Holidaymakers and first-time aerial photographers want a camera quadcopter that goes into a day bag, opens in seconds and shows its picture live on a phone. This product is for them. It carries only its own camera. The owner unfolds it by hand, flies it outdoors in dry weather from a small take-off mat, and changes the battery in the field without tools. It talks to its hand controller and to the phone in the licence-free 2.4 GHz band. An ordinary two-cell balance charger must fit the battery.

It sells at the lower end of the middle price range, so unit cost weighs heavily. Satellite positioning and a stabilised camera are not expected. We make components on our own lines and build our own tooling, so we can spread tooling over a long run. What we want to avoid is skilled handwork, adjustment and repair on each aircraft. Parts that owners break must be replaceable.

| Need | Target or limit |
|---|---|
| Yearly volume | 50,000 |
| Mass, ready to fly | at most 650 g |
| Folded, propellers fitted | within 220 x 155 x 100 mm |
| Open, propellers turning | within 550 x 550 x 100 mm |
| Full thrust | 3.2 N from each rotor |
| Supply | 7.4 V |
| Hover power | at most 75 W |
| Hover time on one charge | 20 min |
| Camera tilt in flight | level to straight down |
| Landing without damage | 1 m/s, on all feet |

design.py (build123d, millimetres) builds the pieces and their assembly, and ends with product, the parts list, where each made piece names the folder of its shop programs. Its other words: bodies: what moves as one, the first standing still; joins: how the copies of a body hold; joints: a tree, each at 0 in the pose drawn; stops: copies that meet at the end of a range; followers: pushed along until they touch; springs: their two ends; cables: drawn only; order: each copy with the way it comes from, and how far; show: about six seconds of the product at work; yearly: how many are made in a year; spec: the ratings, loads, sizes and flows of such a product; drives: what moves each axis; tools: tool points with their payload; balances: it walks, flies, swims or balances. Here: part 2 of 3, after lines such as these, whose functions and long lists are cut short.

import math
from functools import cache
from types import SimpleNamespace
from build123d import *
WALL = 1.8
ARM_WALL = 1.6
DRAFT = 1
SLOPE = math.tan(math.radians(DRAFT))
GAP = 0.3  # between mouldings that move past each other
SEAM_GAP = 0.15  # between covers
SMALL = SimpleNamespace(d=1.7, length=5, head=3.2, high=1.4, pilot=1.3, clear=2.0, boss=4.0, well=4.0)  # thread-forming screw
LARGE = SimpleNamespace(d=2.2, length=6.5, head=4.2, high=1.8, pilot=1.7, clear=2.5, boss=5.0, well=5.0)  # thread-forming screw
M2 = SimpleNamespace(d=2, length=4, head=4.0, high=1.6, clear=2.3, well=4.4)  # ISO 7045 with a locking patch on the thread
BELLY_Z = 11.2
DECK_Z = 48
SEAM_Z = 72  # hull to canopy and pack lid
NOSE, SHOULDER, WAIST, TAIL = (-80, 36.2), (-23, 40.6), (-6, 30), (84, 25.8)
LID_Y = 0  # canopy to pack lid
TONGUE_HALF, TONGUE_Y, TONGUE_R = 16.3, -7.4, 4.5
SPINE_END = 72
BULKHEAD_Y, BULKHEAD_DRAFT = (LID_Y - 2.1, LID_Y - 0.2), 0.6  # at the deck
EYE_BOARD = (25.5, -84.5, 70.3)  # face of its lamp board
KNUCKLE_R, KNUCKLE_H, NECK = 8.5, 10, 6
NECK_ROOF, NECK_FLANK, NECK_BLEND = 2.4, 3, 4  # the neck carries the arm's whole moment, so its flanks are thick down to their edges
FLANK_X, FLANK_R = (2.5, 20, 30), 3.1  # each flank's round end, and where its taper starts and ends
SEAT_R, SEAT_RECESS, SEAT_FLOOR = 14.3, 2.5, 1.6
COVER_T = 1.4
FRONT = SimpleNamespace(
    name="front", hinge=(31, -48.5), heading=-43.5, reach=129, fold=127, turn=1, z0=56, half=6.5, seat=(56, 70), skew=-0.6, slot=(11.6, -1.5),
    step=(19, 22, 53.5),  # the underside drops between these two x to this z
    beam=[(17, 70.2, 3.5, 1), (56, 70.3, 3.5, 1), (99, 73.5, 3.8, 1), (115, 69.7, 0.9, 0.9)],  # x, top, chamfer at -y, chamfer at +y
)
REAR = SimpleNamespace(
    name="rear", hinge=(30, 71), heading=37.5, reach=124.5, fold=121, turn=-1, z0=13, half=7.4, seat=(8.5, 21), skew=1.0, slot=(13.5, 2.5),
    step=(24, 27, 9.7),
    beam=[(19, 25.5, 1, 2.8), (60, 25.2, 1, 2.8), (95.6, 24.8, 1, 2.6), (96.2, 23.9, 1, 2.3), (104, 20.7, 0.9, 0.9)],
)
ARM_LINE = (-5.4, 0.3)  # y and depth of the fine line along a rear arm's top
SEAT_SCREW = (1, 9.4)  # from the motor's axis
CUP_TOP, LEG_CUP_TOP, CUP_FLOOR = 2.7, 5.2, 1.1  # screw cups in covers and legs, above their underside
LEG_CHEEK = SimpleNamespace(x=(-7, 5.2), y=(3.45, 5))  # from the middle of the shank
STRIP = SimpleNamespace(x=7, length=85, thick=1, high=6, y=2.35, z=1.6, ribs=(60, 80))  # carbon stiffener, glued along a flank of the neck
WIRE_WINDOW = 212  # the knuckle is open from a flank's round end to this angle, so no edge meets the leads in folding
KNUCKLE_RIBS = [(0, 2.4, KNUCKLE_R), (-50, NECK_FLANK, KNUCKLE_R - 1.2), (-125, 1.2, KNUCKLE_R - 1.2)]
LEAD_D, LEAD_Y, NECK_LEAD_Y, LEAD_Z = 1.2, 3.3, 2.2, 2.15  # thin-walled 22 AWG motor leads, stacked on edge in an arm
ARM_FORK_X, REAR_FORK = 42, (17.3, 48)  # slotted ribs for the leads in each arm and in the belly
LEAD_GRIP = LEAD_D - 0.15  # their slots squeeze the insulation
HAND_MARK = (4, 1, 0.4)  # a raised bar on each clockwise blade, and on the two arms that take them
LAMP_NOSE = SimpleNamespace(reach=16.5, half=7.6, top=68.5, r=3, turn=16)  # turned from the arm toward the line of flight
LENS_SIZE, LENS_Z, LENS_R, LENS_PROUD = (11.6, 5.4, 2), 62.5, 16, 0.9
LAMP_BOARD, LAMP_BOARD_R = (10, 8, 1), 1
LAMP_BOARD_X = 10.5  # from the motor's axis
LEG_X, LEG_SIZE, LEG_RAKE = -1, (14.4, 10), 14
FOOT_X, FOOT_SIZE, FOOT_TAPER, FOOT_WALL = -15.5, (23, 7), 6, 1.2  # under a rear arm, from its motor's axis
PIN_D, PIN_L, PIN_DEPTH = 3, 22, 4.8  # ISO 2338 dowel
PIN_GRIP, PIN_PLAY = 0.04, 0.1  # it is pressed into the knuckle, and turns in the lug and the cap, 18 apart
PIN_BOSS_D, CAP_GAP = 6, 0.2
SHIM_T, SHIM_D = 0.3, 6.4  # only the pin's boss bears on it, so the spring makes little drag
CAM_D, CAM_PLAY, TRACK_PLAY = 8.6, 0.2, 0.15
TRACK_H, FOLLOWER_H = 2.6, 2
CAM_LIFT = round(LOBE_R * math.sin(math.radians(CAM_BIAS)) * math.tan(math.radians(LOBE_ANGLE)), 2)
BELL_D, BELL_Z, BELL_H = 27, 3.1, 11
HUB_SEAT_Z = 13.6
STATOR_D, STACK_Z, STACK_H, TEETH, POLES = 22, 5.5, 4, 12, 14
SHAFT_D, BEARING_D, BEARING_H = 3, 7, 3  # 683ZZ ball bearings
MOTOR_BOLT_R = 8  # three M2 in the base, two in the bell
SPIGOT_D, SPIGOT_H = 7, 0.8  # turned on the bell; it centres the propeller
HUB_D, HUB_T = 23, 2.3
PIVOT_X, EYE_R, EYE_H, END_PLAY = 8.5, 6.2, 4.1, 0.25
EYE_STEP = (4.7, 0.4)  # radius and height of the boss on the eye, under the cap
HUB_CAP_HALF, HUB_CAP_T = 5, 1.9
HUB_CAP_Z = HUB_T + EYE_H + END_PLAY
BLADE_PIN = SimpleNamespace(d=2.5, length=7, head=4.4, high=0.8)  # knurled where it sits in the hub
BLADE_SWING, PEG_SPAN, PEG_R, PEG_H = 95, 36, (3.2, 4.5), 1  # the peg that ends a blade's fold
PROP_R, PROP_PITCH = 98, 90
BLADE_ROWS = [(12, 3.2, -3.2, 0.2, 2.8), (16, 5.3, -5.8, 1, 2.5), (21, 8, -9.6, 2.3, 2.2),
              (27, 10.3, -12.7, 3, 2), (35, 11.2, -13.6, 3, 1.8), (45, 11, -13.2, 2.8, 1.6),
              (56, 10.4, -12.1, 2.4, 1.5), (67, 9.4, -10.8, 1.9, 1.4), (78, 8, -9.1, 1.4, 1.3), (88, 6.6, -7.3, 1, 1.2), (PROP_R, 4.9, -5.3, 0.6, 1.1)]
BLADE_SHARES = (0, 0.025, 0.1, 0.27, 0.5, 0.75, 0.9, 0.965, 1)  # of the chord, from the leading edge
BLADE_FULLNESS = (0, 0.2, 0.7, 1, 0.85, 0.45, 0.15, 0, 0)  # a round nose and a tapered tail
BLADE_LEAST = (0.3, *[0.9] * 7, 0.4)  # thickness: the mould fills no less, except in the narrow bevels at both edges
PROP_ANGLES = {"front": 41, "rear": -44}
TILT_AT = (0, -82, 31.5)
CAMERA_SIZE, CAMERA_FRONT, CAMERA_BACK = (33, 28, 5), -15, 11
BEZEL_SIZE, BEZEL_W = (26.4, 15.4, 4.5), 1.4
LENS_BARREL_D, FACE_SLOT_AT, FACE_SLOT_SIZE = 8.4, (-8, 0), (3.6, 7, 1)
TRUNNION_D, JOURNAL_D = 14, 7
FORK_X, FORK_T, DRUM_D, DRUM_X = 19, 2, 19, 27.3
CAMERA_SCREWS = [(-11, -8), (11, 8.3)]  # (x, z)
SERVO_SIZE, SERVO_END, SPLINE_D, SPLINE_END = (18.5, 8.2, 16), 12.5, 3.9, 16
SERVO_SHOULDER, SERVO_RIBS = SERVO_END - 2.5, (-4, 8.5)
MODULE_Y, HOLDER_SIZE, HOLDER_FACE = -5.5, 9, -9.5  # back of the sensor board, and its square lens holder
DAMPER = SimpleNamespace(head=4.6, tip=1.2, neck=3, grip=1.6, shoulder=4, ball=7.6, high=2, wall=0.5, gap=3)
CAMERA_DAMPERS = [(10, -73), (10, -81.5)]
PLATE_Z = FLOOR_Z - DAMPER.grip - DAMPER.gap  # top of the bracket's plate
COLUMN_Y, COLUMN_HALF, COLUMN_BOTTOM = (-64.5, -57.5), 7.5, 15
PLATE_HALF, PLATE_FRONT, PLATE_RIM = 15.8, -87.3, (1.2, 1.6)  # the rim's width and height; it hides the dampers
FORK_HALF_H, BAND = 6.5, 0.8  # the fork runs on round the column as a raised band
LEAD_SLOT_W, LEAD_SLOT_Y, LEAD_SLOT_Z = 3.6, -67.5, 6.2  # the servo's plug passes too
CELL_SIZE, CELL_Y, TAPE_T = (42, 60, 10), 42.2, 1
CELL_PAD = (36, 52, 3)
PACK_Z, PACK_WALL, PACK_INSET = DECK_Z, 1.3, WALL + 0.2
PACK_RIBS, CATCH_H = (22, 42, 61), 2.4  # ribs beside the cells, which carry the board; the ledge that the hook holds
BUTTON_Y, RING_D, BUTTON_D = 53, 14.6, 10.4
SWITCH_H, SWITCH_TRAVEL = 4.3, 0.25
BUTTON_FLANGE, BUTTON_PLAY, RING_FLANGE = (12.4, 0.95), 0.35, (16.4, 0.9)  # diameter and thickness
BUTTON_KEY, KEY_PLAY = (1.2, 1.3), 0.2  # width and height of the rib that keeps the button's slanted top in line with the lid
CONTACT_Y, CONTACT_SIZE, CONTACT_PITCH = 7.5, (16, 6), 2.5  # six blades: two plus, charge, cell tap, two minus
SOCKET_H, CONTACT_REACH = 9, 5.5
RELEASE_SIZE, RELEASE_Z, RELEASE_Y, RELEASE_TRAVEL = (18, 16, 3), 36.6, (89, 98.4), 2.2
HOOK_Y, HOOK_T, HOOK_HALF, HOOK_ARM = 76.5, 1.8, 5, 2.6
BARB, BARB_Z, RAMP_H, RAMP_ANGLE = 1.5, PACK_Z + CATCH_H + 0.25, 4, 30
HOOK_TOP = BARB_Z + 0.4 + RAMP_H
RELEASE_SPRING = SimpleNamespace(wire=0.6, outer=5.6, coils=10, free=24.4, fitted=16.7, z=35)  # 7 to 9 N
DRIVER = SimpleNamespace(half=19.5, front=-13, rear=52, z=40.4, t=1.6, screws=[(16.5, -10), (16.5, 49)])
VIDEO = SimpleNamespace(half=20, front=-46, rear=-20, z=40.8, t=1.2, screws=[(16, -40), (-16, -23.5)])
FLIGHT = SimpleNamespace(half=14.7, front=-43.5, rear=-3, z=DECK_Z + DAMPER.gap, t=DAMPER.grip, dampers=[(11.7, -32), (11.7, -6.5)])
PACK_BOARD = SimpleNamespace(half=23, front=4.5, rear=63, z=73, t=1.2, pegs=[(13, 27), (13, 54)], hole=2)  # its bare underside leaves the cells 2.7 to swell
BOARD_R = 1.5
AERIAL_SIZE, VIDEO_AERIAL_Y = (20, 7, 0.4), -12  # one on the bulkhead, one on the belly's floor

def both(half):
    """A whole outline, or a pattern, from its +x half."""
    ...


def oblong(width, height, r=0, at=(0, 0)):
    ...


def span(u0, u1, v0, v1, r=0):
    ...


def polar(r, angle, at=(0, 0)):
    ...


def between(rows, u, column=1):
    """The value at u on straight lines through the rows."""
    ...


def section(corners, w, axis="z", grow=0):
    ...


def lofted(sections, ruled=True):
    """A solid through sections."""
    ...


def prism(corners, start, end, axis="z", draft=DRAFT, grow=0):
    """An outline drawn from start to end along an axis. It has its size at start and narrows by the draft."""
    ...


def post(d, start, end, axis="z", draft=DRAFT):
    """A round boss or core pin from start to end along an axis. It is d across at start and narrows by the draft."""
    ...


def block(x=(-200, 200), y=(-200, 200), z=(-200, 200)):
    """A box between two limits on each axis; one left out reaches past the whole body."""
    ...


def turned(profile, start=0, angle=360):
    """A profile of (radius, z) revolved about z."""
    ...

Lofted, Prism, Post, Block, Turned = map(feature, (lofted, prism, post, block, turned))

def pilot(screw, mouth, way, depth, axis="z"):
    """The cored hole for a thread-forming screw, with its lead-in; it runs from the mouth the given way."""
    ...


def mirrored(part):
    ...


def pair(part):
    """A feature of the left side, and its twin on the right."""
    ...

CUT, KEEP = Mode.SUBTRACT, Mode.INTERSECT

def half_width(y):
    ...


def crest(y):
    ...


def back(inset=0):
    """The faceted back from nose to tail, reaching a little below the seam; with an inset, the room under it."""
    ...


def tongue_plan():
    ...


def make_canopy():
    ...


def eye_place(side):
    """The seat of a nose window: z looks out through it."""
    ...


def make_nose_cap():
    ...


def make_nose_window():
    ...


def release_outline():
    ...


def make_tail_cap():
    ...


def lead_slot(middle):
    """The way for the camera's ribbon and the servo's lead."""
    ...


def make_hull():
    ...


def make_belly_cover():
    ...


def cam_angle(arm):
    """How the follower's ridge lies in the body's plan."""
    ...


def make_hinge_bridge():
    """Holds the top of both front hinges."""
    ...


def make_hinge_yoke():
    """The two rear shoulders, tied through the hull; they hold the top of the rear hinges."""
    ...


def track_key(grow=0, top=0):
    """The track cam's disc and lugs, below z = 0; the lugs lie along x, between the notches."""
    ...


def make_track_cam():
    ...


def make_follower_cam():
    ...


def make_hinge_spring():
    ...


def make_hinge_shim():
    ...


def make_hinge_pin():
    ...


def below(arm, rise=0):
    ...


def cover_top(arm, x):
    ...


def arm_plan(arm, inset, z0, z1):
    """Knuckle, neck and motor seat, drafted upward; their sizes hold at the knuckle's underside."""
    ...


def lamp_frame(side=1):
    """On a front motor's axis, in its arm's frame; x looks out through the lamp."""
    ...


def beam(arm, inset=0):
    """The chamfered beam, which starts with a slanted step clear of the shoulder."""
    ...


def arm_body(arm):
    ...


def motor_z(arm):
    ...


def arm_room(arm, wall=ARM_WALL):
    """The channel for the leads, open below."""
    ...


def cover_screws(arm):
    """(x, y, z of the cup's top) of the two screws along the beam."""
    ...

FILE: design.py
def seat_screws(arm):
    return [(arm.reach + SEAT_SCREW[0], side * SEAT_SCREW[1], arm.seat[0] + (LEG_CUP_TOP if arm is FRONT else CUP_TOP)) for side in (1, -1)]


def motor_holes(arm):
    """Through the seat: three screws, the shaft's end and the leads."""
    z0, z1 = motor_z(arm) - SEAT_FLOOR - 0.01, motor_z(arm) + 1
    holes = [Pos(*polar(MOTOR_BOLT_R, a, (arm.reach, 0))) * post(M2.clear, z0, z1, draft=0) for a in (0, 120, 240)]
    return [*holes, Pos(arm.reach, 0) * post(6.5, z0, z1, draft=0), prism(oblong(5, 5.6, 1.5, (arm.reach - 8.6, 0)), z0, z1, draft=0)]


def neck_flanks(arm, grow=0, draft=0.6):
    """The thick flanks of the neck. The leads of a folded arm bend round one's end, at over three diameters."""
    (end, taper, out), inner, drop = FLANK_X, NECK - NECK_FLANK, 7
    corners = [(end, inner, FLANK_R), (taper, inner), (out, NECK - 1.3), (out, 14), (end, 14)]
    flank = prism(corners, arm.z0 - drop, arm.z0 + 25, draft=-draft, grow=grow - drop * math.tan(math.radians(draft)))
    return [flank, flank.mirror(Plane.XZ)]


def strip_way(arm, grow=0):
    """Lets the stiffener's end into the knuckle."""
    corners = span(STRIP.x - 0.3, 12, *sorted(-arm.turn * y for y in (STRIP.y - 0.7, 4)))
    return prism(corners, arm.z0, arm.z0 + KNUCKLE_H - NECK_ROOF + grow, draft=0.6, grow=grow)


def wire_window(arm):
    corners = [(4, 4.5), (4, 12), (-13, 12), polar(13, WIRE_WINDOW), polar(5, WIRE_WINDOW), (-4, 4.5)]
    return prism([(x, arm.turn * y) for x, y in corners], arm.z0 - 1, arm.z0 + KNUCKLE_H - TRACK_H - 1.2) - neck_flanks(arm)


LENS_SEAT = LAMP_NOSE.reach - 1.8


def lens_window():
    """The lens's seat and the light's way to it, in the lamp's frame."""
    corners = oblong(*LENS_SIZE, (0, LENS_Z))
    return prism(corners, LENS_SEAT, 30, "x", 0) + prism(oblong(7, 3.8, 1, (0, LENS_Z)), LENS_SEAT, LAMP_BOARD_X + LAMP_BOARD[2], "x")


@cache
def left_arm(name):
    arm = FRONT if name == "front" else REAR
    top, strip_y = arm.z0 + KNUCKLE_H, -arm.turn * STRIP.y
    with BuildPart() as part:
        add(arm_body(arm))
        add(arm_room(arm) + strip_way(arm) - neck_flanks(arm), mode=CUT)
        add(wire_window(arm), mode=CUT)

        # Knuckle: pin boss with its ribs, and the key for the track cam
        Post(PIN_BOSS_D, arm.z0, top - 3, draft=-DRAFT)
        for angle, thick, reach in KNUCKLE_RIBS:
            add(Rotation(0, 0, arm.turn * angle) * prism(span(2, reach, -thick / 2, thick / 2), arm.z0 + COVER_T + 0.2, top - 2, draft=-0.6))
        add(Pos(0, 0, top) * track_key(TRACK_PLAY / 2, 1), mode=CUT)
        Post(PIN_D - PIN_GRIP, arm.z0, top, draft=0, mode=CUT)
        Post(PIN_D + 0.5, top - TRACK_H, top - TRACK_H - 0.4, draft=40, mode=CUT)
        Prism(oblong(4.4, 1.4, 0.6, arm.slot), top - 1, top + 1, draft=-DRAFT, mode=CUT)  # recess in the neck

        # Screw bosses, and slotted ribs for the stiffener and the leads
        for x, y, z in seat_screws(arm):
            with Locations((x, y)):
                Post(SMALL.boss - 0.2, z, motor_z(arm) - 1, draft=-0.6)
                Prism(oblong(2.6, 2.8, 0, (0, math.copysign(2.3, y))), z + 0.5, motor_z(arm) - 1, draft=-0.6)
                add(pilot(SMALL, z, 1, 4.8), mode=CUT)
        with BuildPart(mode=Mode.PRIVATE) as ribs:
            for x in STRIP.ribs:
                Prism(oblong(1.3, 5, 0, (x, strip_y * 1.15)), arm.z0 + STRIP.z, arm.z0 + 20, draft=-0.6)
            Prism(oblong(1.3, 20, 0, (ARM_FORK_X, 0)), cover_top(arm, ARM_FORK_X) + 0.1, arm.z0 + 20, draft=-0.6)
            stack = LEAD_Z + 2.5 * LEAD_D + (1.6 if arm is FRONT else 0.1)  # the lamp's leads lie on top of the motor's
            Prism(oblong(4, LEAD_GRIP, 0, (ARM_FORK_X, arm.turn * LEAD_Y)), arm.z0 + stack, arm.z0 - 3, draft=-0.6, mode=CUT)
            add(beam(arm, ARM_WALL / 2), mode=KEEP)
            for x, y, z in cover_screws(arm):
                with Locations((x, y)):
                    Post(SMALL.boss - 0.2, z, between(arm.beam, x) - 0.8, draft=-0.6)
            Prism(oblong(400, STRIP.thick + 0.04, 0, (0, strip_y)), arm.z0 + STRIP.z + STRIP.high, arm.z0 - 3, draft=-0.6, mode=CUT)
        add(ribs.part)
        for x, y, z in cover_screws(arm):
            add(Pos(x, y) * pilot(SMALL, z, 1, 7), mode=CUT)
        if arm is REAR:
            y, deep = ARM_LINE
            Lofted([section([(y - 0.15, z - deep), (y + 0.15, z - deep), (y + 0.55, z + 0.5), (y - 0.55, z + 0.5)], x, "x")
                    for x in (10, arm.beam[1][0], arm.beam[3][0] + 1) for z in [between(arm.beam[:3], x)]], mode=CUT)
            # A rib backs the foot
            x = arm.reach + FOOT_X - FOOT_SIZE[0] / 2 + FOOT_WALL / 2
            add(prism(span(x - 0.65, x + 0.65, -1.4, 10), cover_top(arm, x) + 0.05, arm.z0 + 20, draft=-0.6) & beam(arm, ARM_WALL / 2))

        # Motor seat
        with Locations((arm.reach, 0)):
            Post(2 * (SEAT_R - 1.5), motor_z(arm), arm.seat[1] + 0.01, draft=-DRAFT, mode=CUT)
        add(motor_holes(arm), mode=CUT)
        if arm is FRONT:
            x = LAMP_BOARD_X + LAMP_BOARD[2] / 2
            with Locations(lamp_frame()):
                for side in (1, -1):  # slots for the lamp board
                    Prism(oblong(3.4, 3, 0, (x, side * 5.7)), arm.z0 + 2, motor_z(arm) - 1, draft=-0.6)
                Prism(oblong(LAMP_BOARD[2] + 0.04, LAMP_BOARD[0] + 0.1, 0, (x, 0)), motor_z(arm) - SEAT_FLOOR, arm.z0 + 1.9, draft=-0.6, mode=CUT)
                add(lens_window(), mode=CUT)
    return part.part


def marked(part, x, top):
    """The part with the clockwise mark, which stands on its top face at x."""
    length, width, high = HAND_MARK
    with BuildPart() as piece:
        add(part)
        Prism(oblong(length, width + 0.2, 0.4, (x, 0)), top - 0.7, top + high, draft=5)
    return piece.part


def make_front_arm_left():
    x = FRONT.reach - 36
    return marked(left_arm("front"), x, between(FRONT.beam, x))


def make_front_arm_right():
    return mirrored(left_arm("front"))


def make_rear_arm_left():
    return left_arm("rear")


def make_rear_arm_right():
    x = REAR.reach - 36
    return marked(mirrored(left_arm("rear")), x, between(REAR.beam, x))


def cover_plate(arm, x0, x1):
    """The plate that closes the channel between two x, flush with the arm's lower edge."""
    with BuildPart() as plate:
        add(arm_plan(arm, ARM_WALL + 0.1, arm.seat[0] - 5, arm.z0 + 4))
        add(below(arm, COVER_T + 0.05), mode=KEEP)
        add(below(arm, 0.05), mode=CUT)
        Block(x=(x0, x1), mode=KEEP)
    return plate.part


LEG_SEAM = 24  # from the motor's axis


def foot(inset=0):
    """With an inset, its hollow, which opens through the cover."""
    top, (length, width) = REAR.seat[0] + (COVER_T + 0.5 if inset else 0.6), FOOT_SIZE
    return lofted([section(oblong(length - less, width - less / 4, 1.8, (REAR.reach + FOOT_X, 0)), z, grow=-inset) for z, less in ((inset, FOOT_TAPER), (top, 0))])


def arm_cover(arm):
    """Closes the underside of an arm; a rear one carries the foot."""
    screws = cover_screws(arm) + (seat_screws(arm) if arm is REAR else [])
    with BuildPart() as cover:
        add(cover_plate(arm, -20, arm.reach - LEG_SEAM - 0.1 if arm is FRONT else 200))
        Post(SHIM_D + 0.3, arm.z0 - 1, arm.z0 + 3, draft=0, mode=CUT)
        add(neck_flanks(arm, 0.12, 0), mode=CUT)
        if arm is REAR:
            add(foot())
            add(foot(FOOT_WALL), mode=CUT)
        for x, y, z in screws:
            with Locations((x, y)):
                Post(SMALL.well + (1.6 if y else 2), z - CUP_TOP + 0.6, z, draft=0)
                Post(SMALL.well - 0.4, z - CUP_TOP - 1, z - CUP_FLOOR, draft=0, mode=CUT)
                Post(SMALL.clear, z - CUP_TOP, z + 1, draft=0, mode=CUT)
    return cover.part


def make_front_arm_cover():
    return arm_cover(FRONT)


def make_rear_arm_cover():
    return arm_cover(REAR)


LEG_PLACE = Location((FRONT.reach + LEG_X, 0, FRONT.z0), (0, LEG_RAKE, 0))  # the leg's own z runs up its raked shank


def leg_shank(inset=0):
    length, width = LEG_SIZE
    corners = [(length / 2, -width / 2, 3), (length / 2, width / 2, 3), (3 - length / 2, width / 2, 1.6),
               (-length / 2, 2, 1.6), (-length / 2, -2, 1.6), (3 - length / 2, -width / 2, 1.6)]
    shank = prism(corners, 6 if inset else 4, -64, draft=0.6, grow=-inset)
    toe = FRONT.reach + LEG_X - FRONT.z0 * math.tan(math.radians(LEG_RAKE))
    side = [(toe - 12, 0), (toe + 6.6, 0, 5), (*polar(70, 89 - LEG_RAKE, (toe + 6.6, 0)), 0), (toe - 12, 70)]
    return shank & LEG_PLACE.inverse() * prism(side, -10, 10, "y", 0, grow=-inset)


def leg_level(low, high):
    """A level slice of the aircraft, in the leg's frame."""
    return LEG_PLACE.inverse() * block(z=(low, high))


def leg_well(x, y, top, wall=0):
    """A screw's well runs along the shank, and is drawn out so that the screw still goes in upright; with a wall, its cup."""
    seat = (LEG_PLACE.inverse() * Pos(x, y, top - CUP_FLOOR)).position
    d, longer = SMALL.well - 0.3, 0.9
    return prism(oblong(d + longer, d, d / 2 - 0.1, (seat.X + longer / 2, y)), seat.Z + 3, seat.Z - 7, draft=-0.6, grow=wall)


def make_leg():
    upright, z = LEG_PLACE.inverse(), FRONT.z0
    with BuildPart() as leg:
        add(leg_shank() & leg_level(-5, z + 0.6))
        add(upright * cover_plate(FRONT, FRONT.reach - LEG_SEAM, 200))
        add(leg_shank(ARM_WALL), mode=CUT)

        # Two cheeks bear on the motor's seat, each ribbed to the cup of a screw
        for x, y, top in seat_screws(FRONT):
            seat, side = (upright * Pos(x, y, top - CUP_FLOOR)).position, math.copysign(1, y)
            add(prism(span(*LEG_CHEEK.x, *sorted(side * v for v in LEG_CHEEK.y)), -3, 13, draft=0.6) & leg_level(z + 0.6, motor_z(FRONT) - SEAT_FLOOR))
            add(prism(oblong(3.6, 4, 0, (seat.X + 0.45, side * (LEG_CHEEK.y[1] + 1.4))), -3, 8, draft=0.6) & leg_level(z + 0.6, top - 0.2))
            add(leg_well(x, y, top, 0.9) & leg_level(z + 0.6, top))
            add(leg_well(x, y, top) & leg_level(0, top - CUP_FLOOR), mode=CUT)
            with Locations(seat - Vector(0.15, 0, 0)):
                Post(SMALL.clear + 0.2, -1, 4, draft=0, mode=CUT)
    return leg.part


def make_lamp_lens():
    """A plano-convex lens, in the lamp's frame."""
    with BuildPart() as lens:
        with Locations((LAMP_NOSE.reach + LENS_PROUD - LENS_R, 0, LENS_Z)):
            Sphere(LENS_R, rotation=(0, 0, 180))
        Prism(oblong(*LENS_SIZE, (0, LENS_Z)), LENS_SEAT, 30, "x", 0, grow=-0.05, mode=KEEP)
    return lens.part


def make_stiffener():
    with BuildPart() as strip:
        Block((0, STRIP.length), (-STRIP.thick / 2, STRIP.thick / 2), (0, STRIP.high))
    return strip.part


# ---------------------------------------------------------------- Motor: a bought unit, drawn in its parts

def make_motor_base():
    with BuildPart() as base:
        with BuildSketch():
            Circle(6)
            with PolarLocations(5.2, 3):
                SlotOverall(10, 4.4)
        extrude(amount=2.8)
        Post(9, 2.8, STACK_Z + STACK_H + 0.5, draft=0)
        Post(BEARING_D - 1, 0, 12, draft=0, mode=CUT)
        for z0, z1 in ((0, BEARING_H + 1), (STACK_Z + STACK_H + 0.5 - BEARING_H, 12)):
            Post(BEARING_D, z0, z1, draft=0, mode=CUT)
        with PolarLocations(MOTOR_BOLT_R, 3):
            Post(M2.d, 0, 2.8, draft=0, mode=CUT)
    return base.part


def make_motor_stator():
    with BuildPart() as stator:
        with BuildSketch(Plane.XY.offset(STACK_Z)):
            Circle(STATOR_D / 2)
            Circle(STATOR_D / 2 - 0.8, mode=CUT)
            with PolarLocations(STATOR_D / 2, TEETH, 180 / TEETH):
                Rectangle(3, 1.4, mode=CUT)
            with PolarLocations(8, TEETH):
                Rectangle(5, 1.5)
            Circle(5.8)
            Circle(4.5, mode=CUT)
        extrude(amount=STACK_H)
    return stator.part


def make_motor_winding():
    middle = STACK_Z + STACK_H / 2
    with BuildPart() as winding:
        with PolarLocations(0, TEETH):
            Prism(oblong(3, STACK_H + 2.8, 1.2, (0, middle)), 6.2, 10, "x", 0)
        Turned([(6, STACK_Z - 1.6), (7, STACK_Z - 1.6), (7, STACK_Z - 0.8), (6, STACK_Z - 0.8)])  # the links between the coils
        with PolarLocations(0, TEETH):
            Prism(oblong(1.5, STACK_H, 0, (0, middle)), 6, 10.1, "x", 0, mode=CUT)
    return winding.part


def make_motor_bearing():
    with BuildPart() as bearing:
        a, b, h = SHAFT_D / 2, BEARING_D / 2, BEARING_H
        Turned([(a, 0), (a + 0.6, 0), (a + 0.6, 0.2), (b - 0.5, 0.2), (b - 0.5, 0), (b, 0), (b, h),
                (b - 0.5, h), (b - 0.5, h - 0.2), (a + 0.6, h - 0.2), (a + 0.6, h), (a, h)])
    return bearing.part


def make_motor_bell():
    """Flux ring, vented top with its spigot, shaft and its retaining collar."""
    spigot, crown = SPIGOT_D / 2, HUB_SEAT_Z + SPIGOT_H
    r, top, shaft, bearing_top = BELL_D / 2, BELL_Z + BELL_H, SHAFT_D / 2, STACK_Z + STACK_H + 0.5
    with BuildPart() as bell:
        Turned([(0, -0.2), (shaft, -0.2), (shaft, 0.2), (2.1, 0.2), (2.1, 0.95), (shaft, 0.95), (shaft, bearing_top + 0.05),
                (2.1, bearing_top + 0.05), (3.5, 11.3), (r - 0.9, 11.3), (r - 0.9, BELL_Z),
                (r, BELL_Z), (r, top - 1.8), (r - 0.9, top), (HUB_D / 2 + 0.25, top), (HUB_D / 2 + 0.25, HUB_SEAT_Z),
                (spigot, HUB_SEAT_Z), (spigot, crown - 0.3), (spigot - 0.3, crown), (1.9, crown), (1.9, HUB_SEAT_Z - 0.2), (0, HUB_SEAT_Z - 0.2)])
        for start in (20, 110, 200, 290):
            Turned([(5, 11), (10.4, 11), (10.4, 15), (5, 15)], start, 50, mode=CUT)
        with PolarLocations(MOTOR_BOLT_R, 2, 90):
            Post(M2.d, 11, 15, draft=0, mode=CUT)
    return bell.part


def make_motor_magnets():
    inner, outer = STATOR_D / 2 + 0.25, BELL_D / 2 - 0.9
    z0, z1 = STACK_Z - 0.5, STACK_Z + STACK_H + 0.5
    with BuildPart() as magnets:
        Turned([(inner, z0), (outer, z0), (outer, z1), (inner, z1)])
        with PolarLocations(inner, POLES):
            Block((-1, outer - inner - 0.15), (-0.5, 0.5), (0, 15), mode=CUT)
    return magnets.part


# ---------------------------------------------------------------- Propeller

def peg_sector(spread, grow, z0, z1):
    """A sector about a blade's pivot, on the blade's side."""
    r0, r1 = PEG_R[0] - grow, PEG_R[1] + grow
    return turned([(r0, z0), (r1, z0), (r1, z1), (r0, z1)], -spread / 2, spread)


def make_propeller_hub():
    with BuildPart() as hub:
        Post(HUB_D, 0, HUB_T, draft=0)
        chamfer(hub.edges().group_by(Axis.Z)[-1], 0.5)
        with PolarLocations(PIVOT_X, 2):
            Post(2 * HUB_CAP_HALF, 0.6, HUB_T, draft=0)
            add(peg_sector(PEG_SPAN, 0, HUB_T - 0.5, HUB_T + PEG_H))
            Post(BLADE_PIN.d - 0.025, 0, HUB_T, draft=0, mode=CUT)  # the knurl's crests cut in deeper
            Post(BLADE_PIN.head + 0.2, 0, BLADE_PIN.high + 0.05, draft=0, mode=CUT)
        with PolarLocations(MOTOR_BOLT_R, 2, 90):
            Post(M2.clear, 0, HUB_T, draft=0, mode=CUT)
            Post(M2.well, HUB_T - 1.5, HUB_T, draft=0, mode=CUT)
        for angle in (52, 128, 232, 308):  # cooling holes
            with Locations(polar(8.8, angle)):
                Post(2, 0, HUB_T, draft=0, mode=CUT)
        Post(SPIGOT_D + 0.04, 0, SPIGOT_H + 0.1, draft=0, mode=CUT)
        Post(SMALL.well - 0.4, 0, 1.5, draft=0, mode=CUT)
        Post(SMALL.clear, 0, HUB_T, draft=0, mode=CUT)
    return hub.part


def make_hub_cap():
    top = HUB_CAP_Z + HUB_CAP_T
    with BuildPart() as cap:
        with BuildSketch(Plane.XY.offset(HUB_CAP_Z)):
            SlotCenterToCenter(2 * PIVOT_X, 2 * HUB_CAP_HALF)
        extrude(amount=HUB_CAP_T)
        fillet(cap.edges().group_by(Axis.Z)[-1], 0.6)
        with PolarLocations(PIVOT_X, 2):
            Post(6.4, top - 0.5, top + 0.25, draft=20)
            Post(BLADE_PIN.d + 0.1, HUB_CAP_Z, BLADE_PIN.length + BLADE_PIN.high + 0.15, draft=0, mode=CUT)
        Prism(both([(1.6, top - 0.1), (0.3, top + 0.2)]), -PIVOT_X + 2, PIVOT_X - 2, "x", 0)
        Prism(oblong(4.2, 2 * HUB_CAP_HALF - 1.4, 1), HUB_T, HUB_CAP_Z + 0.5, draft=-DRAFT)  # post between the blades
        add(pilot(SMALL, HUB_T, 1, 4.9), mode=CUT)
    return cap.part


def blade_line(row, share):
    """(y, z) of the camber line at that share of the chord from the leading edge."""
    radius, lead, trail, rise, _ = row
    chord = lead - trail
    drop = chord * PROP_PITCH / (2 * math.pi * radius) if radius >= 35 else between([(12, 0.4), (16, 1.6), (21, 4.3), (27, 8), (35, 10.1)], radius)
    camber = 0.045 * chord * min(1, (radius - 12) / 15)
    return lead - chord * share, rise - drop * share + 4 * camber * share * (1 - share)


def blade_section(row):
    x = row[0] - PIVOT_X
    thickness = [least + (row[4] - least) * full for least, full in zip(BLADE_LEAST, BLADE_FULLNESS)]
    faces = [[Vector(x, *blade_line(row, s)) + Vector(0, 0, side * t / 2) for s, t in zip(BLADE_SHARES, thickness)] for side in (1, -1)]
    upper, lower = (blade_curve(points) for points in faces)
    return Wire([upper, Edge.make_line(faces[0][-1], faces[1][-1]), lower, Edge.make_line(faces[1][0], faces[0][0])])


def blade_curve(points):
    """Through one point at each share of the chord."""
    return Edge.make_spline(points, parameters=[share ** 0.6 for share in BLADE_SHARES])


@cache
def make_blade_ccw():
    """For a rotor that turns anticlockwise from above; the origin is the middle of its eye."""
    with BuildPart() as blade:
        Post(2 * EYE_R, -EYE_H / 2, EYE_H / 2 - EYE_STEP[1], draft=0)
        chamfer(blade.edges().filter_by(GeomType.CIRCLE), 0.3)
        Post(2 * EYE_STEP[0], 0, EYE_H / 2, draft=0)
        Lofted([blade_section(row) for row in BLADE_ROWS], ruled=False)
        Post(BLADE_PIN.d + 0.2, -EYE_H, EYE_H, draft=0, mode=CUT)
        add(peg_sector(PEG_SPAN + 2 * BLADE_SWING, 0.2, -EYE_H, -EYE_H / 2 + PEG_H + 0.1), mode=CUT)
    return blade.part


def make_blade_cw():
    row = BLADE_ROWS[1]
    return mirrored(marked(make_blade_ccw(), row[0] - PIVOT_X + 2, blade_line(row, 0.5)[1] + row[4] / 2))


def make_blade_pin():
    r, head, top = BLADE_PIN.d / 2, BLADE_PIN.head / 2, BLADE_PIN.high + BLADE_PIN.length
    with BuildPart() as pin:
        Turned([(0, 0), (head - 0.2, 0), (head, 0.2), (head, BLADE_PIN.high), (r, BLADE_PIN.high), (r, top - 0.3), (r - 0.2, top), (0, top)])
    return pin.part


# ---------------------------------------------------------------- Camera

def camera_half(end, inset=0):
    """One half of the housing, from the split at y = 0 to its chamfered end."""
    way = math.copysign(1, end)
    rows = ((-way * inset, -inset * SLOPE), (end - way * (3.5 + inset * 0.4), abs(end) * SLOPE),
            (end - way * (0.6 + inset * 0.9), 1.6), (end - way * inset * (1.5 if end < 0 else 1), 2.5))
    return lofted([section(oblong(*CAMERA_SIZE), y, "y", -inset - less) for y, less in rows])

def servo_nest(end):
    """Ribs from the split to one end of the housing, which hold the servo on all six sides."""
    (length, thick, high), way = SERVO_SIZE, math.copysign(1, end)
    tail, top, wall = SERVO_END - length, thick / 2, end - way * 1.5
    with BuildPart() as nest:
        for x in SERVO_RIBS:
            beside_sensor = way < 0 and abs(x) < 8
            Prism(span(x - 0.5, x + 0.5, -13.2, -7.8 if beside_sensor else top + 1.2), 0, wall, "y", -0.6)
        x, z = CAMERA_SCREWS[0]
        Prism(span(x + 1, SERVO_RIBS[0], z - 1.2, z), 0, wall, "y", -0.6)  # these back it while a drum is pressed on
        if way > 0:
            Prism(span(tail - 4, SERVO_RIBS[0], -0.6, 0.6), 0, wall, "y", -0.6)
        Prism(span(SERVO_RIBS[1], SERVO_END - 0.5, -10.6, -9.4), 0, wall, "y", -0.6)
        room = span(tail - 0.08, SERVO_SHOULDER + 0.08, top - high - 0.08, top + 0.08)
        Prism(room, -way * 0.1, way * thick / 2, "y", 0.6, mode=CUT)
        Prism(room, -way * 0.1, way * 0.5, "y", 40, grow=0.45, mode=CUT)
        add(camera_half(end, ARM_WALL / 2), mode=KEEP)
    return nest.part


def make_camera_front():
    face = CAMERA_FRONT
    with BuildPart() as shell:
        add(camera_half(face))
        add(camera_half(face, ARM_WALL), mode=CUT)
        add(pair(post(TRUNNION_D, CAMERA_SIZE[0] / 2 - 1, FORK_X - GAP, "x", 0) & block(y=(-20, 0))))
        Post(JOURNAL_D + 0.2, -30, 30, "x", 0, mode=CUT)
        add(servo_nest(face))
        with Locations(*[(x, 0, z) for x, z in CAMERA_SCREWS]):
            Post(SMALL.boss - 0.2, 0, face + 1.5, "y", -0.6)
            add(pilot(SMALL, 0, -1, 7, "y"), mode=CUT)
        mouth, holder = HOLDER_FACE + 2.4, oblong(HOLDER_SIZE + 0.1, HOLDER_SIZE + 0.1)  # a square seat aims and levels the sensor
        Prism(holder, mouth, face + 1.5, "y", -0.6, grow=1.2)
        Prism(holder, HOLDER_FACE, mouth + 0.1, "y", -0.6, mode=CUT)
        Prism(holder, mouth + 0.1, mouth - 0.4, "y", 40, grow=0.35, mode=CUT)
        Prism(oblong(*BEZEL_SIZE), face - 1, face + 1, "y", 0, grow=0.05, mode=CUT)
        Post(LENS_BARREL_D + 0.1, face, HOLDER_FACE + 1, "y", -0.6, mode=CUT)
        Prism(oblong(*FACE_SLOT_SIZE, FACE_SLOT_AT), face, face + 3, "y", 0, mode=CUT)  # the slot beside the lens vents the housing
    return shell.part


def make_camera_back():
    with BuildPart() as shell:
        add(camera_half(CAMERA_BACK))
        add(camera_half(CAMERA_BACK, ARM_WALL), mode=CUT)
        add(pair(post(TRUNNION_D, CAMERA_SIZE[0] / 2 - 1, FORK_X - GAP, "x", 0) & block(y=(0, 20))))
        Post(JOURNAL_D + 0.2, -30, 30, "x", 0, mode=CUT)
        add(servo_nest(CAMERA_BACK))
        with Locations(*[(x, 0, z) for x, z in CAMERA_SCREWS]):
            Post(SMALL.well + 1.8, 0, CAMERA_BACK - 1, "y", -0.6)
            Post(SMALL.well - 0.4, 1.2, CAMERA_BACK + 1, "y", -0.6, mode=CUT)
            Post(SMALL.clear, -1, 2, "y", 0, mode=CUT)
        Prism(lead_slot(LEAD_SLOT_Z + 1), CAMERA_BACK - 3, CAMERA_BACK + 1, "y", 0, mode=CUT)
    return shell.part


def make_camera_bezel():
    with BuildPart() as bezel:
        with BuildSketch():
            RectangleRounded(*BEZEL_SIZE)
            offset(amount=-BEZEL_W, mode=CUT)
        extrude(amount=1.4)
        chamfer(bezel.faces().sort_by(Axis.Z)[-1].edges(), 0.3)
    return bezel.part


def make_camera_window():
    with BuildPart() as window:
        with BuildSketch():
            RectangleRounded(*(size - k * (BEZEL_W + 0.05) for size, k in zip(BEZEL_SIZE, (2, 2, 1))))
            Circle(LENS_BARREL_D / 2 + 0.05, mode=CUT)
            with Locations(FACE_SLOT_AT):
                RectangleRounded(*FACE_SLOT_SIZE, mode=CUT)
        extrude(amount=1.1)
    return window.part


def make_camera_module():
    with BuildPart() as module:
        Prism(oblong(14, 14, 1), MODULE_Y, MODULE_Y - 1, "y", 0)
        Prism(oblong(HOLDER_SIZE, HOLDER_SIZE, 0.5), MODULE_Y - 1, HOLDER_FACE, "y", 0)
        Post(LENS_BARREL_D, HOLDER_FACE, CAMERA_FRONT, "y", 0)
        Post(6, CAMERA_FRONT, CAMERA_FRONT + 0.9, "y", 55, mode=CUT)
    return module.part


def make_servo_case():
    length, thick, high = SERVO_SIZE
    with BuildPart() as case:
        Prism(oblong(thick, high, 0.6, (0, thick / 2 - high / 2)), SERVO_END - length, SERVO_SHOULDER, "x", 0)
        Post(thick - 0.4, SERVO_SHOULDER, SERVO_END, "x", 0)
        with Locations((0, 0, -4.6)):
            Post(4.4, SERVO_SHOULDER, SERVO_END - 0.6, "x", 0)
        Post(SPLINE_D + 0.1, SERVO_END - 3, SERVO_END, "x", 0, mode=CUT)
    return case.part


def make_servo_output():
    with BuildPart() as output:
        Post(SPLINE_D, SERVO_END - 2.9, SPLINE_END, "x", 0)
        Block(x=(SERVO_END + 0.2, 30), z=(SPLINE_D / 2 - 0.5, 5), mode=CUT)
    return output.part


def make_drum():
    """A side drum with the journal that the camera turns on; z is its axis, from the fork outward."""
    r, high, tip = DRUM_D / 2, DRUM_X - FORK_X - FORK_T, SERVO_END + 0.4 - FORK_X - FORK_T
    with BuildPart() as drum:
        Turned([(0, high), (r - 2.4, high), (r - 2.2, high - 0.3), (r - 1.6, high - 0.3), (r - 1.4, high), (r - 0.1, high, 0.7),
                (r, 0), (r - ARM_WALL, 0), (r - ARM_WALL - 0.1, high - WALL), (0, high - WALL)])
        Turned([(0, high - 1), (JOURNAL_D / 2 + 0.15, high - 1), (JOURNAL_D / 2, -FORK_T), (JOURNAL_D / 2, -FORK_T - 2.9), (JOURNAL_D / 2 - 0.4, tip), (0, tip)])
        Prism(oblong(1.4, 2.4, 0, (JOURNAL_D / 2 + 0.4, 0)), high - 1, -FORK_T + 0.1, draft=0.5)  # key in the fork's eye
        with BuildSketch(Plane.XY.offset(tip)):  # socket for the servo's output
            Circle(SPLINE_D / 2 - 0.02)
            with Locations((0, SPLINE_D - 0.5)):
                Rectangle(SPLINE_D, SPLINE_D, mode=CUT)
        extrude(amount=SPLINE_END - SERVO_END - 0.3, mode=CUT)
        Post(SPLINE_D + 0.6, tip, tip + 0.4, draft=40, mode=CUT)
        Post(SPLINE_D - 1.1, tip, high - WALL, mode=CUT)
    return drum.part


def double_drafted(corners, z0, middle, z1, grow=0):
    return lofted([section(corners, z, grow=grow - abs(z - middle) * SLOPE) for z in (z0, middle, z1)])


def fork_bores():
    """Eye and keyway of the left drum, which a side core forms together with the drum's seat."""
    _, y, z = TILT_AT
    eye = post(JOURNAL_D + 0.14, FORK_X - 1, 40, "x", 0) + block((FORK_X - 1, 40), (0, JOURNAL_D / 2 + 1.2), (-1.25, 1.25))
    return Pos(0, y, z) * (eye + post(DRUM_D + 0.2, FORK_X + FORK_T, 40, "x", 0))


def bracket_plate():
    front, neck = COLUMN_Y[0], COLUMN_HALF - 0.4
    return both([(PLATE_HALF, PLATE_FRONT, 5.8), (PLATE_HALF, front - 1.2, 2), (neck, front - 1.2), (neck, front + 0.3)])


def column_room(grow=0):
    front, rear = COLUMN_Y
    plan = both([(COLUMN_HALF - 2, front + 1.3), (COLUMN_HALF - 2, rear - 3.4, 1)])
    return prism(plan, PLATE_Z + 1, COLUMN_BOTTOM + WALL - grow, draft=0.6, grow=0.2 + grow)


def make_camera_bracket():
    _, y, z = TILT_AT
    front, rear = COLUMN_Y
    outer = FORK_X + FORK_T + 0.2
    with BuildPart() as bracket:
        add(double_drafted(both([(outer, y - 12), (outer, front + FORK_T + 0.2, 6)]), z - 10, z, z + 10))
        Lofted([section(both([(FORK_X, y - 14), (FORK_X, front, 4)]), h, grow=abs(h - z) * SLOPE) for h in (z - 11, z, z + 11)], mode=CUT)
        add(prism(span(y, 0, z - FORK_HALF_H, z + FORK_HALF_H), -30, 30, "x", 0) + Pos(0, y, z) * post(DRUM_D, -30, 30, "x", 0), mode=KEEP)
        Lofted([section(both([(COLUMN_HALF - abs(h - z) * SLOPE, front + 0.1 - (h - COLUMN_BOTTOM) * SLOPE),
                              (COLUMN_HALF - abs(h - z) * SLOPE, rear + shift, 4)]), h)
              for h, shift in ((COLUMN_BOTTOM, -1.5), (z, 0), (PLATE_Z, -2.2))])
        add(double_drafted(both([(COLUMN_HALF + BAND, front + 1), (COLUMN_HALF + BAND, rear + BAND, 4 + BAND)]), z - FORK_HALF_H + 0.2, z, z + FORK_HALF_H - 0.2))
        Prism(bracket_plate(), PLATE_Z, PLATE_Z - DAMPER.grip, draft=0)
        rim, plan = PLATE_Z + PLATE_RIM[1], both([bracket_plate()[0], (PLATE_HALF, LEAD_SLOT_Y - 1)])
        add(prism(plan, PLATE_Z, rim) - prism(both([plan[0], (PLATE_HALF, 0)]), PLATE_Z, rim + 1, draft=-DRAFT, grow=-PLATE_RIM[0]))
        add(column_room(), mode=CUT)
        add(pair(fork_bores()), mode=CUT)
        with Locations(*both(CAMERA_DAMPERS)):
            Post(DAMPER.neck, PLATE_Z - 3, PLATE_Z + 1, draft=0, mode=CUT)
        Prism(lead_slot(LEAD_SLOT_Y), PLATE_Z - 3, PLATE_Z + 1, draft=0, mode=CUT)
    return bracket.part


def make_damper():
    """A hollow ball, pulled through a hole at each end; z = 0 is its middle."""
    d = DAMPER
    neck, head, shoulder, ball, bore, a = d.neck / 2, d.head / 2, d.shoulder / 2, d.ball / 2, d.neck / 2 - d.wall, d.gap / 2
    b, c, outside, inside = a + d.grip, a + d.grip + d.tip, d.high / 2, d.high / 2 - d.wall
    half = [(ball - d.wall, inside, 0.3), (bore, inside), (bore, c), (neck + 0.1, c), (head, b + 0.5), (head, b), (neck, b), (neck, a),
            (shoulder, a), (shoulder, outside), (ball, outside, 0.8)]
    with BuildPart() as damper:
        Turned([*half, *((p[0], -p[1], *p[2:]) for p in reversed(half))])
    return damper.part


# ---------------------------------------------------------------- Battery pack and its release

def pack_plan():
    """The case at the seam."""
    front, rear = LID_Y + 0.3, TAIL[0] - PACK_INSET
    return both([(half_width(front) - PACK_INSET, front, 2), (half_width(rear) - PACK_INSET, rear, 2)])


def pack_body(inset=0):
    with BuildPart() as body:
        top = 90
        Prism(pack_plan(), top, PACK_Z + inset, grow=(top - SEAM_Z) * SLOPE - inset)
        if not inset:
            chamfer(body.edges().group_by(Axis.Z)[0], 0.9)
    return body.part


CATCH_POCKET = span(-HOOK_HALF - GAP, HOOK_HALF + GAP, HOOK_Y - RELEASE_TRAVEL - 0.4, HOOK_Y + HOOK_T + 0.2)


def catch_window():
    """The room over the ledge, which a side core forms through the rear wall."""
    return prism(span(-HOOK_HALF - GAP - 0.05, HOOK_HALF + GAP + 0.05, PACK_Z + CATCH_H, HOOK_TOP + 0.5), CATCH_POCKET[0][1] - 0.1, 100, "y", -0.6)


def catch_hood(grow):
    """Walls and roof that shut the hook's pocket off from the cells."""
    x, y, _ = CATCH_POCKET[0]
    return prism(span(-x, x, y, TAIL[0]), PACK_Z - 1, HOOK_TOP + 0.6 + grow, draft=0.6, grow=grow + 0.1)


def make_pack_case():
    floor = PACK_Z + PACK_WALL
    with BuildPart() as case:
        add(pack_body())
        add(back(WALL) + block(z=(0, SEAM_Z - 1)), mode=KEEP)
        add(pack_body(PACK_WALL) - catch_hood(1.15), mode=CUT)
        Prism(oblong(CONTACT_SIZE[0] + 2.4, CONTACT_SIZE[1] + 2.4, 0.8, (0, CONTACT_Y)), floor - 0.5, floor + 2.8, draft=0)
        for side in (1, -1):  # ribs round the cells; the board lies on those at the sides
            for y in PACK_RIBS:
                Prism(span(*sorted((side * (CELL_SIZE[0] / 2 + 0.15), side * (half_width(y) - PACK_INSET - 0.8))), y - 0.75, y + 0.75),
                      floor - 0.5, PACK_BOARD.z, draft=0.6)
            for end in (1, -1):
                Prism(oblong(6, 1, 0, (side * 16, CELL_Y + end * (CELL_SIZE[1] / 2 + 0.7))), floor - 0.5, floor + 3, draft=0.6)
        Prism(oblong(CONTACT_SIZE[0] + 0.1, CONTACT_SIZE[1] + 0.1, 0, (0, CONTACT_Y)), PACK_Z - 1, PACK_Z + 6, draft=0, mode=CUT)
        Prism(CATCH_POCKET, PACK_Z - 1, PACK_Z + CATCH_H + 0.1, draft=0, mode=CUT)
        add(catch_window(), mode=CUT)
    return case.part


def under_crest(y, drop):
    """All that lies below the back's slope at y, lowered by drop."""
    rate = (crest(y + 10) - crest(y - 10)) / 20
    return prism([(y - 20, 60), (y + 20, 60), (y + 20, crest(y) - drop + 20 * rate), (y - 20, crest(y) - drop - 20 * rate)], -20, 20, "x", 0)


BUTTON_FLANGE_Z = PACK_BOARD.z + PACK_BOARD.t + SWITCH_H  # the button rests on the switch
RING_SEAT_Z = BUTTON_FLANGE_Z + BUTTON_FLANGE[1] + BUTTON_PLAY


def make_pack_lid():
    board_top = PACK_BOARD.z + PACK_BOARD.t
    with BuildPart() as lid:
        add(back())
        Block(z=(0, SEAM_Z), mode=CUT)
        add(back(WALL), mode=CUT)
        add(block(y=(LID_Y, TAIL[0] - SEAM_GAP)) + prism(tongue_plan(), 80, 95, draft=0), mode=KEEP)
        with BuildPart(mode=Mode.PRIVATE) as inside:
            with Locations(*both(PACK_BOARD.pegs)):  # posts hold the board down on the case's ribs, and their pegs place it
                Post(PACK_BOARD.hole + 0.8, board_top, 90, draft=-0.6)
                Post(PACK_BOARD.hole - 0.05, board_top, PACK_BOARD.z + 0.2, draft=5)
            with Locations((0, BUTTON_Y)):  # seat for the light ring
                Post(RING_FLANGE[0] + 0.8, RING_SEAT_Z, 90, draft=-DRAFT)
            add(back(WALL / 2), mode=KEEP)
        add(inside.part)
        # The two lines beside the spine, which fade toward the tail
        rows = ((LID_Y - 1, 0.5), (23, 0.45), (39, 0.25), (55, 0.3), (SPINE_END, -0.2))
        add(pair(lofted([section([(TONGUE_HALF - 0.15, crest(y) - deep), (TONGUE_HALF + 0.15, crest(y) - deep), (TONGUE_HALF + 1.3, crest(y) - deep + 1.2),
                                  (TONGUE_HALF - 0.5, crest(y) - deep + 1.2)], y, "y") for y, deep in rows])), mode=CUT)
        with Locations((0, BUTTON_Y)):
            Post(RING_D + 0.1, 78, 90, draft=0, mode=CUT)
    return lid.part


def button_key(grow=0, rise=0):
    """The rib on the front of the button's flange; grown, its slot in the light ring."""
    (width, high), foot = BUTTON_KEY, BUTTON_FLANGE_Z + BUTTON_FLANGE[1]
    return prism(span(-width / 2, width / 2, 0.1 - BUTTON_FLANGE[0] / 2, 0.5 - BUTTON_D / 2), foot - 0.2, foot + high + rise, grow=grow)


def make_light_ring():
    """Guides the power button and shows the charge."""
    bore, recess, flange, z = BUTTON_D / 2 + 0.2, BUTTON_FLANGE[0] / 2 + 0.25, RING_FLANGE[0] / 2, RING_SEAT_Z
    with BuildPart() as ring:
        Turned([(bore, z), (recess, z), (recess, z - RING_FLANGE[1]), (flange, z - RING_FLANGE[1]),
                (flange, z), (RING_D / 2, z), (RING_D / 2 - 0.15, 90), (bore + 0.15, 90)])
        add(Pos(0, -BUTTON_Y) * under_crest(BUTTON_Y, -0.2), mode=KEEP)
        add(button_key(KEY_PLAY, BUTTON_PLAY + 0.1), mode=CUT)
    return ring.part


def make_power_button():
    z = BUTTON_FLANGE_Z
    with BuildPart() as button:
        Post(BUTTON_D + 0.1, z, 90, draft=1.5)
        add(Pos(0, -BUTTON_Y) * under_crest(BUTTON_Y, -0.2), mode=KEEP)
        Post(BUTTON_FLANGE[0], z, z + BUTTON_FLANGE[1], draft=0)
        add(button_key())
        Turned([(2.2, z - 1), (3.9, z - 1), (3.9, z + 2.2), (2.2, z + 2.2)], mode=CUT)
        add(turned([(1.7, 80), (3.3, 80), (3.3, 90), (1.7, 90)]) - Pos(0, -BUTTON_Y) * under_crest(BUTTON_Y, 0.1), mode=CUT)
    return button.part


def make_switch_body():
    with BuildPart() as body:
        Prism(oblong(6, 6), 0, 3.5, draft=0)
        with GridLocations(7.4, 4.5, 2, 2):
            Prism(oblong(1.6, 0.7), 0, 0.3, draft=0)
        Post(3.7, 2.2, 3.5, draft=0, mode=CUT)
    return body.part


def make_switch_plunger():
    with BuildPart() as plunger:
        Post(3.5, 2.2 + SWITCH_TRAVEL, SWITCH_H, draft=0)
    return plunger.part


def make_cell():
    with BuildPart() as cell:
        Prism(oblong(*CELL_SIZE[:2], 1), 0, CELL_SIZE[2], draft=0)
        fillet(cell.edges().filter_by(Plane.XY), 0.9)
    return cell.part


def make_cell_pad():
    with BuildPart() as pad:
        with BuildSketch():
            RectangleRounded(*CELL_PAD)
        extrude(amount=TAPE_T)
    return pad.part


def contact_blades(z0, z1):
    return [block((x - 0.3, x + 0.3), (-2, 2), (z0, z1)) for x in (CONTACT_PITCH * (k - 2.5) for k in range(6))]


def make_battery_header():
    """Stands on the driver board, clear of the socket's face, so the pack seats on the deck."""
    high = DECK_Z - DRIVER.z - DRIVER.t - GAP
    with BuildPart() as header:
        Prism(oblong(*CONTACT_SIZE), 0, high, draft=0)
        add(contact_blades(high, high + CONTACT_REACH))
    return header.part


def make_battery_socket():
    with BuildPart() as socket:
        Prism(oblong(*CONTACT_SIZE), 0, SOCKET_H, draft=0)
        add(contact_blades(0, CONTACT_REACH + 0.5), mode=CUT)
    return socket.part


def make_release_slider():
    """The pad in the tail, with the hook that holds the pack down."""
    inner, outer = RELEASE_Y
    top, rear = RELEASE_Z + RELEASE_SIZE[1] / 2, HOOK_Y + HOOK_T
    with BuildPart() as slider:
        Prism(release_outline(), inner - WALL, outer, "y", 0.6)
        chamfer(slider.edges().group_by(Axis.Y)[-1], 0.7)
        Prism(oblong(RELEASE_SIZE[0] + 3, 10, 1, (0, RELEASE_Z)), inner - WALL, inner, "y", 0)
        Prism(release_outline(), inner - 2, outer - WALL, "y", grow=-WALL, mode=CUT)
        with Locations((0, 0, RELEASE_SPRING.z)):
            Post(RELEASE_SPRING.outer - 2 * RELEASE_SPRING.wire - 0.3, outer - 1, outer - 7, "y")
        tip, crown = rear + BARB, rear + BARB - RAMP_H * math.tan(math.radians(RAMP_ANGLE))
        Prism([(inner - WALL, top), (outer - 1, top - 1), (outer - 1, top - HOOK_ARM - 0.25), (HOOK_Y, top - HOOK_ARM + 0.02), (HOOK_Y, HOOK_TOP), (crown, HOOK_TOP),
               (tip, HOOK_TOP - RAMP_H), (tip, BARB_Z), (rear, BARB_Z), (rear, top + 0.1)], -HOOK_HALF, HOOK_HALF, "x", 0)
    return slider.part


# ---------------------------------------------------------------- Boards and screws

def board(size, holes):
    """A bare board in the body's plan, its underside at z = 0; holes are (x, y, d)."""
    with BuildPart() as plate:
        with BuildSketch():
            with Locations((0, (size.front + size.rear) / 2)):
                RectangleRounded(2 * size.half, size.rear - size.front, BOARD_R)
            for x, y, d in holes:
                with Locations((x, y)):
                    Circle(d / 2, mode=CUT)
        extrude(amount=size.t)
    return plate.part


def make_driver_board():
    return board(DRIVER, [(x, y, SMALL.clear) for x, y in both(DRIVER.screws)])


def make_video_board():
    return board(VIDEO, [(x, y, SMALL.clear) for x, y in VIDEO.screws])


def make_flight_board():
    return board(FLIGHT, [(x, y, DAMPER.neck) for x, y in both(FLIGHT.dampers)])


def make_pack_board():
    return board(PACK_BOARD, [(x, y, PACK_BOARD.hole) for x, y in both(PACK_BOARD.pegs)])


def make_aerial():
    with BuildPart() as aerial:
        with BuildSketch():
            RectangleRounded(*AERIAL_SIZE[:2], 1)
        extrude(amount=AERIAL_SIZE[2])
    return aerial.part


def make_lamp_board():
    with BuildPart() as plate:
        with BuildSketch():
            RectangleRounded(*LAMP_BOARD[:2], LAMP_BOARD_R)
        extrude(amount=LAMP_BOARD[2])
    return plate.part


def screw(size, point):
    """A cross-head pan screw; the shank points to -z."""
    r, head = size.d / 2, size.head / 2
    with BuildPart() as part:
        Turned([(0, -size.length), (r - min(point, r - 0.15), -size.length), (r, point - size.length), (r, 0),
                (head, 0), (head, size.high * 0.55), (head * 0.68, size.high), (0, size.high)])
        with PolarLocations(0, 2, angular_range=180):
            Prism(oblong(size.d * 1.1, size.d * 0.25), size.high * 0.35, size.high, draft=0, mode=CUT)
    return part.part


def make_small_screw():
    return screw(SMALL, 0.8 * SMALL.d)


def make_large_screw():
    return screw(LARGE, 0.8 * LARGE.d)


def make_motor_screw():
    return screw(M2, 0.25)


@cache
def make_hub_screw():
    return screw(SimpleNamespace(**{**vars(M2), "length": 3}), 0.25)


# ---------------------------------------------------------------- Places

CORNERS = [(FRONT, 1), (FRONT, -1), (REAR, 1), (REAR, -1)]  # copies 1 to 4
CORNER_NAMES = ["front left", "front right", "rear left", "rear right"]
CLOCKWISE = [0, 3]  # the corners whose rotors turn clockwise from above
UP, DOWN = [0, 0, 1], [0, 0, -1]
FROM_BELOW, FACING_BACK, FACING_FRONT = Rotation(180, 0, 0), Rotation(-90, 0, 0), Rotation(90, 0, 0)


def sided(angle, side):
    return angle if side > 0 else 180 - angle


def hinge_place(arm, side, z=0, angle=0):
    return Location((side * arm.hinge[0], arm.hinge[1], z), (0, 0, sided(angle, side)))


def arm_place(arm, side):
    return hinge_place(arm, side, 0, arm.heading)


def motor_place(arm, side):
    return arm_place(arm, side) * Pos(arm.reach, 0, motor_z(arm))


def rotor_place(arm, side):
    return Location(motor_place(arm, side).position, (0, 0, side * PROP_ANGLES[arm.name]))


def hub_place(arm, side):
    return rotor_place(arm, side) * Pos(0, 0, HUB_SEAT_Z)


def pivot_places(arm, side):
    return [hub_place(arm, side) * Rotation(0, 0, angle) * Pos(PIVOT_X, 0, 0) for angle in (0, 180)]


def blade_places(corners):
    return [place * Pos(0, 0, HUB_T + (END_PLAY + EYE_H) / 2) for k in corners for place in pivot_places(*CORNERS[k])]


def arm_lamp_place(side):
    return arm_place(FRONT, side) * lamp_frame(side) * Plane((LAMP_BOARD_X, 0, motor_z(FRONT) - SEAT_FLOOR - LAMP_BOARD[1] / 2), (0, 1, 0), (1, 0, 0)).location


def nose_lamp_place(side):
    return Pos(side * EYE_BOARD[0], EYE_BOARD[1] + LAMP_BOARD[2], EYE_BOARD[2]) * FACING_FRONT


def drum_place(side):
    return Pos(TILT_AT) * Plane((side * (FORK_X + FORK_T), 0, 0), (0, 1, 0), (side, 0, 0)).location


def screws_at(points, z, turn=Rotation()):
    return [Pos(x, y, z) * turn for x, y in points]


def xyz(place):
    return [round(v, 3) for v in (place.position if isinstance(place, Location) else place)]


CAMERA = Pos(TILT_AT)
AERIAL_PLACES = [Pos(0, BULKHEAD_Y[0], DECK_Z) * Rotation(90 - BULKHEAD_DRAFT, 0, 0) * Pos(0, SEAM_Z - DECK_Z, 0), Pos(0, VIDEO_AERIAL_Y, BELLY_Z + WALL)]
CELL_Z = PACK_Z + PACK_WALL + TAPE_T
FOLLOWER_Z = KNUCKLE_H + CAM_LIFT

if __name__ == "__main__":
    small_screw, large_screw, motor_screw = make_small_screw(), make_large_screw(), make_motor_screw()
    front_cover, rear_cover, leg, lens, stiffener, lamp_board = make_front_arm_cover(), make_rear_arm_cover(), make_leg(), make_lamp_lens(), make_stiffener(), make_lamp_board()
    shim, hinge_pin, track_cam, follower_cam, hinge_spring = make_hinge_shim(), make_hinge_pin(), make_track_cam(), make_follower_cam(), make_hinge_spring()
    base, stator, winding, bearing, bell, magnets = make_motor_base(), make_motor_stator(), make_motor_winding(), make_motor_bearing(), make_motor_bell(), make_motor_magnets()
    hub, hub_cap, blade_cw, blade_ccw, blade_pin = make_propeller_hub(), make_hub_cap(), make_blade_cw(), make_blade_ccw(), make_blade_pin()
    nose_window, drum, damper, cell, cell_pad, aerial = make_nose_window(), make_drum(), make_damper(), make_cell(), make_cell_pad(), make_aerial()
    assembly = Compound(children=[
        Location() * make_hull(),  # Hull-1
        Location() * make_canopy(),  # Canopy-1
        Location() * make_belly_cover(),  # Belly cover-1
        Location() * make_nose_cap(),  # Nose cap-1
        Location() * make_tail_cap(),  # Tail cap-1
        *[eye_place(side) * nose_window for side in (1, -1)],  # Nose window
        *[nose_lamp_place(side) * lamp_board for side in (1, -1)],  # Nose lamp board
        Location() * make_hinge_bridge(),  # Hinge bridge-1
        Location() * make_hinge_yoke(),  # Hinge yoke-1
        *[hinge_place(arm, side, arm.z0 - SHIM_T) * shim for arm, side in CORNERS],  # Hinge shim
        *[hinge_place(arm, side, arm.z0 - PIN_DEPTH) * hinge_pin for arm, side in CORNERS],  # Hinge pin
        *[hinge_place(arm, side, arm.z0 + KNUCKLE_H, arm.heading) * track_cam for arm, side in CORNERS],  # Track cam
        *[hinge_place(arm, side, arm.z0 + FOLLOWER_Z, cam_angle(arm)) * follower_cam for arm, side in CORNERS],  # Follower cam
        *[hinge_place(arm, side, arm.z0 + FOLLOWER_Z + FOLLOWER_H) * hinge_spring for arm, side in CORNERS],  # Hinge spring
        arm_place(FRONT, 1) * make_front_arm_left(),  # Front arm left-1
        arm_place(FRONT, -1) * make_front_arm_right(),  # Front arm right-1
        arm_place(REAR, 1) * make_rear_arm_left(),  # Rear arm left-1
        arm_place(REAR, -1) * make_rear_arm_right(),  # Rear arm right-1
        *[arm_place(arm, side) * Pos(STRIP.x, -side * arm.turn * STRIP.y, arm.z0 + STRIP.z) * stiffener for arm, side in CORNERS],  # Stiffener
        *[arm_place(FRONT, side) * front_cover for side in (1, -1)],  # Front arm cover
        *[arm_place(REAR, side) * rear_cover for side in (1, -1)],  # Rear arm cover
        *[arm_place(FRONT, side) * LEG_PLACE * leg for side in (1, -1)],  # Leg
        arm_place(FRONT, 1) * lamp_frame(1) * lens,  # Red lens-1
        arm_place(FRONT, -1) * lamp_frame(-1) * lens,  # Blue lens-1
        arm_lamp_place(1) * lamp_board,  # Red lamp board-1
        arm_lamp_place(-1) * lamp_board,  # Blue lamp board-1
        *[motor_place(*corner) * base for corner in CORNERS],  # Motor base
        *[motor_place(*corner) * stator for corner in CORNERS],  # Motor stator
        *[motor_place(*corner) * winding for corner in CORNERS],  # Motor winding
        *[motor_place(*corner) * Pos(0, 0, z) * bearing for corner in CORNERS for z in (1, STACK_Z + STACK_H + 0.5 - BEARING_H)],  # Motor bearing
        *[rotor_place(*corner) * bell for corner in CORNERS],  # Motor bell
        *[rotor_place(*corner) * magnets for corner in CORNERS],  # Motor magnets
        *[hub_place(*corner) * hub for corner in CORNERS],  # Propeller hub
        *[hub_place(*corner) * hub_cap for corner in CORNERS],  # Hub cap
        *[place * Pos(0, 0, 0.05) * blade_pin for corner in CORNERS for place in pivot_places(*corner)],  # Blade pin
        *[place * blade_cw for place in blade_places((0, 3))],  # Clockwise blade
        *[place * blade_ccw for place in blade_places((1, 2))],  # Anticlockwise blade
        Location() * make_camera_bracket(),  # Camera bracket-1
        *[drum_place(side) * drum for side in (1, -1)],  # Drum
        *[Pos(x, y, PLATE_Z + DAMPER.gap / 2) * damper for x, y in both(CAMERA_DAMPERS)],  # Camera damper
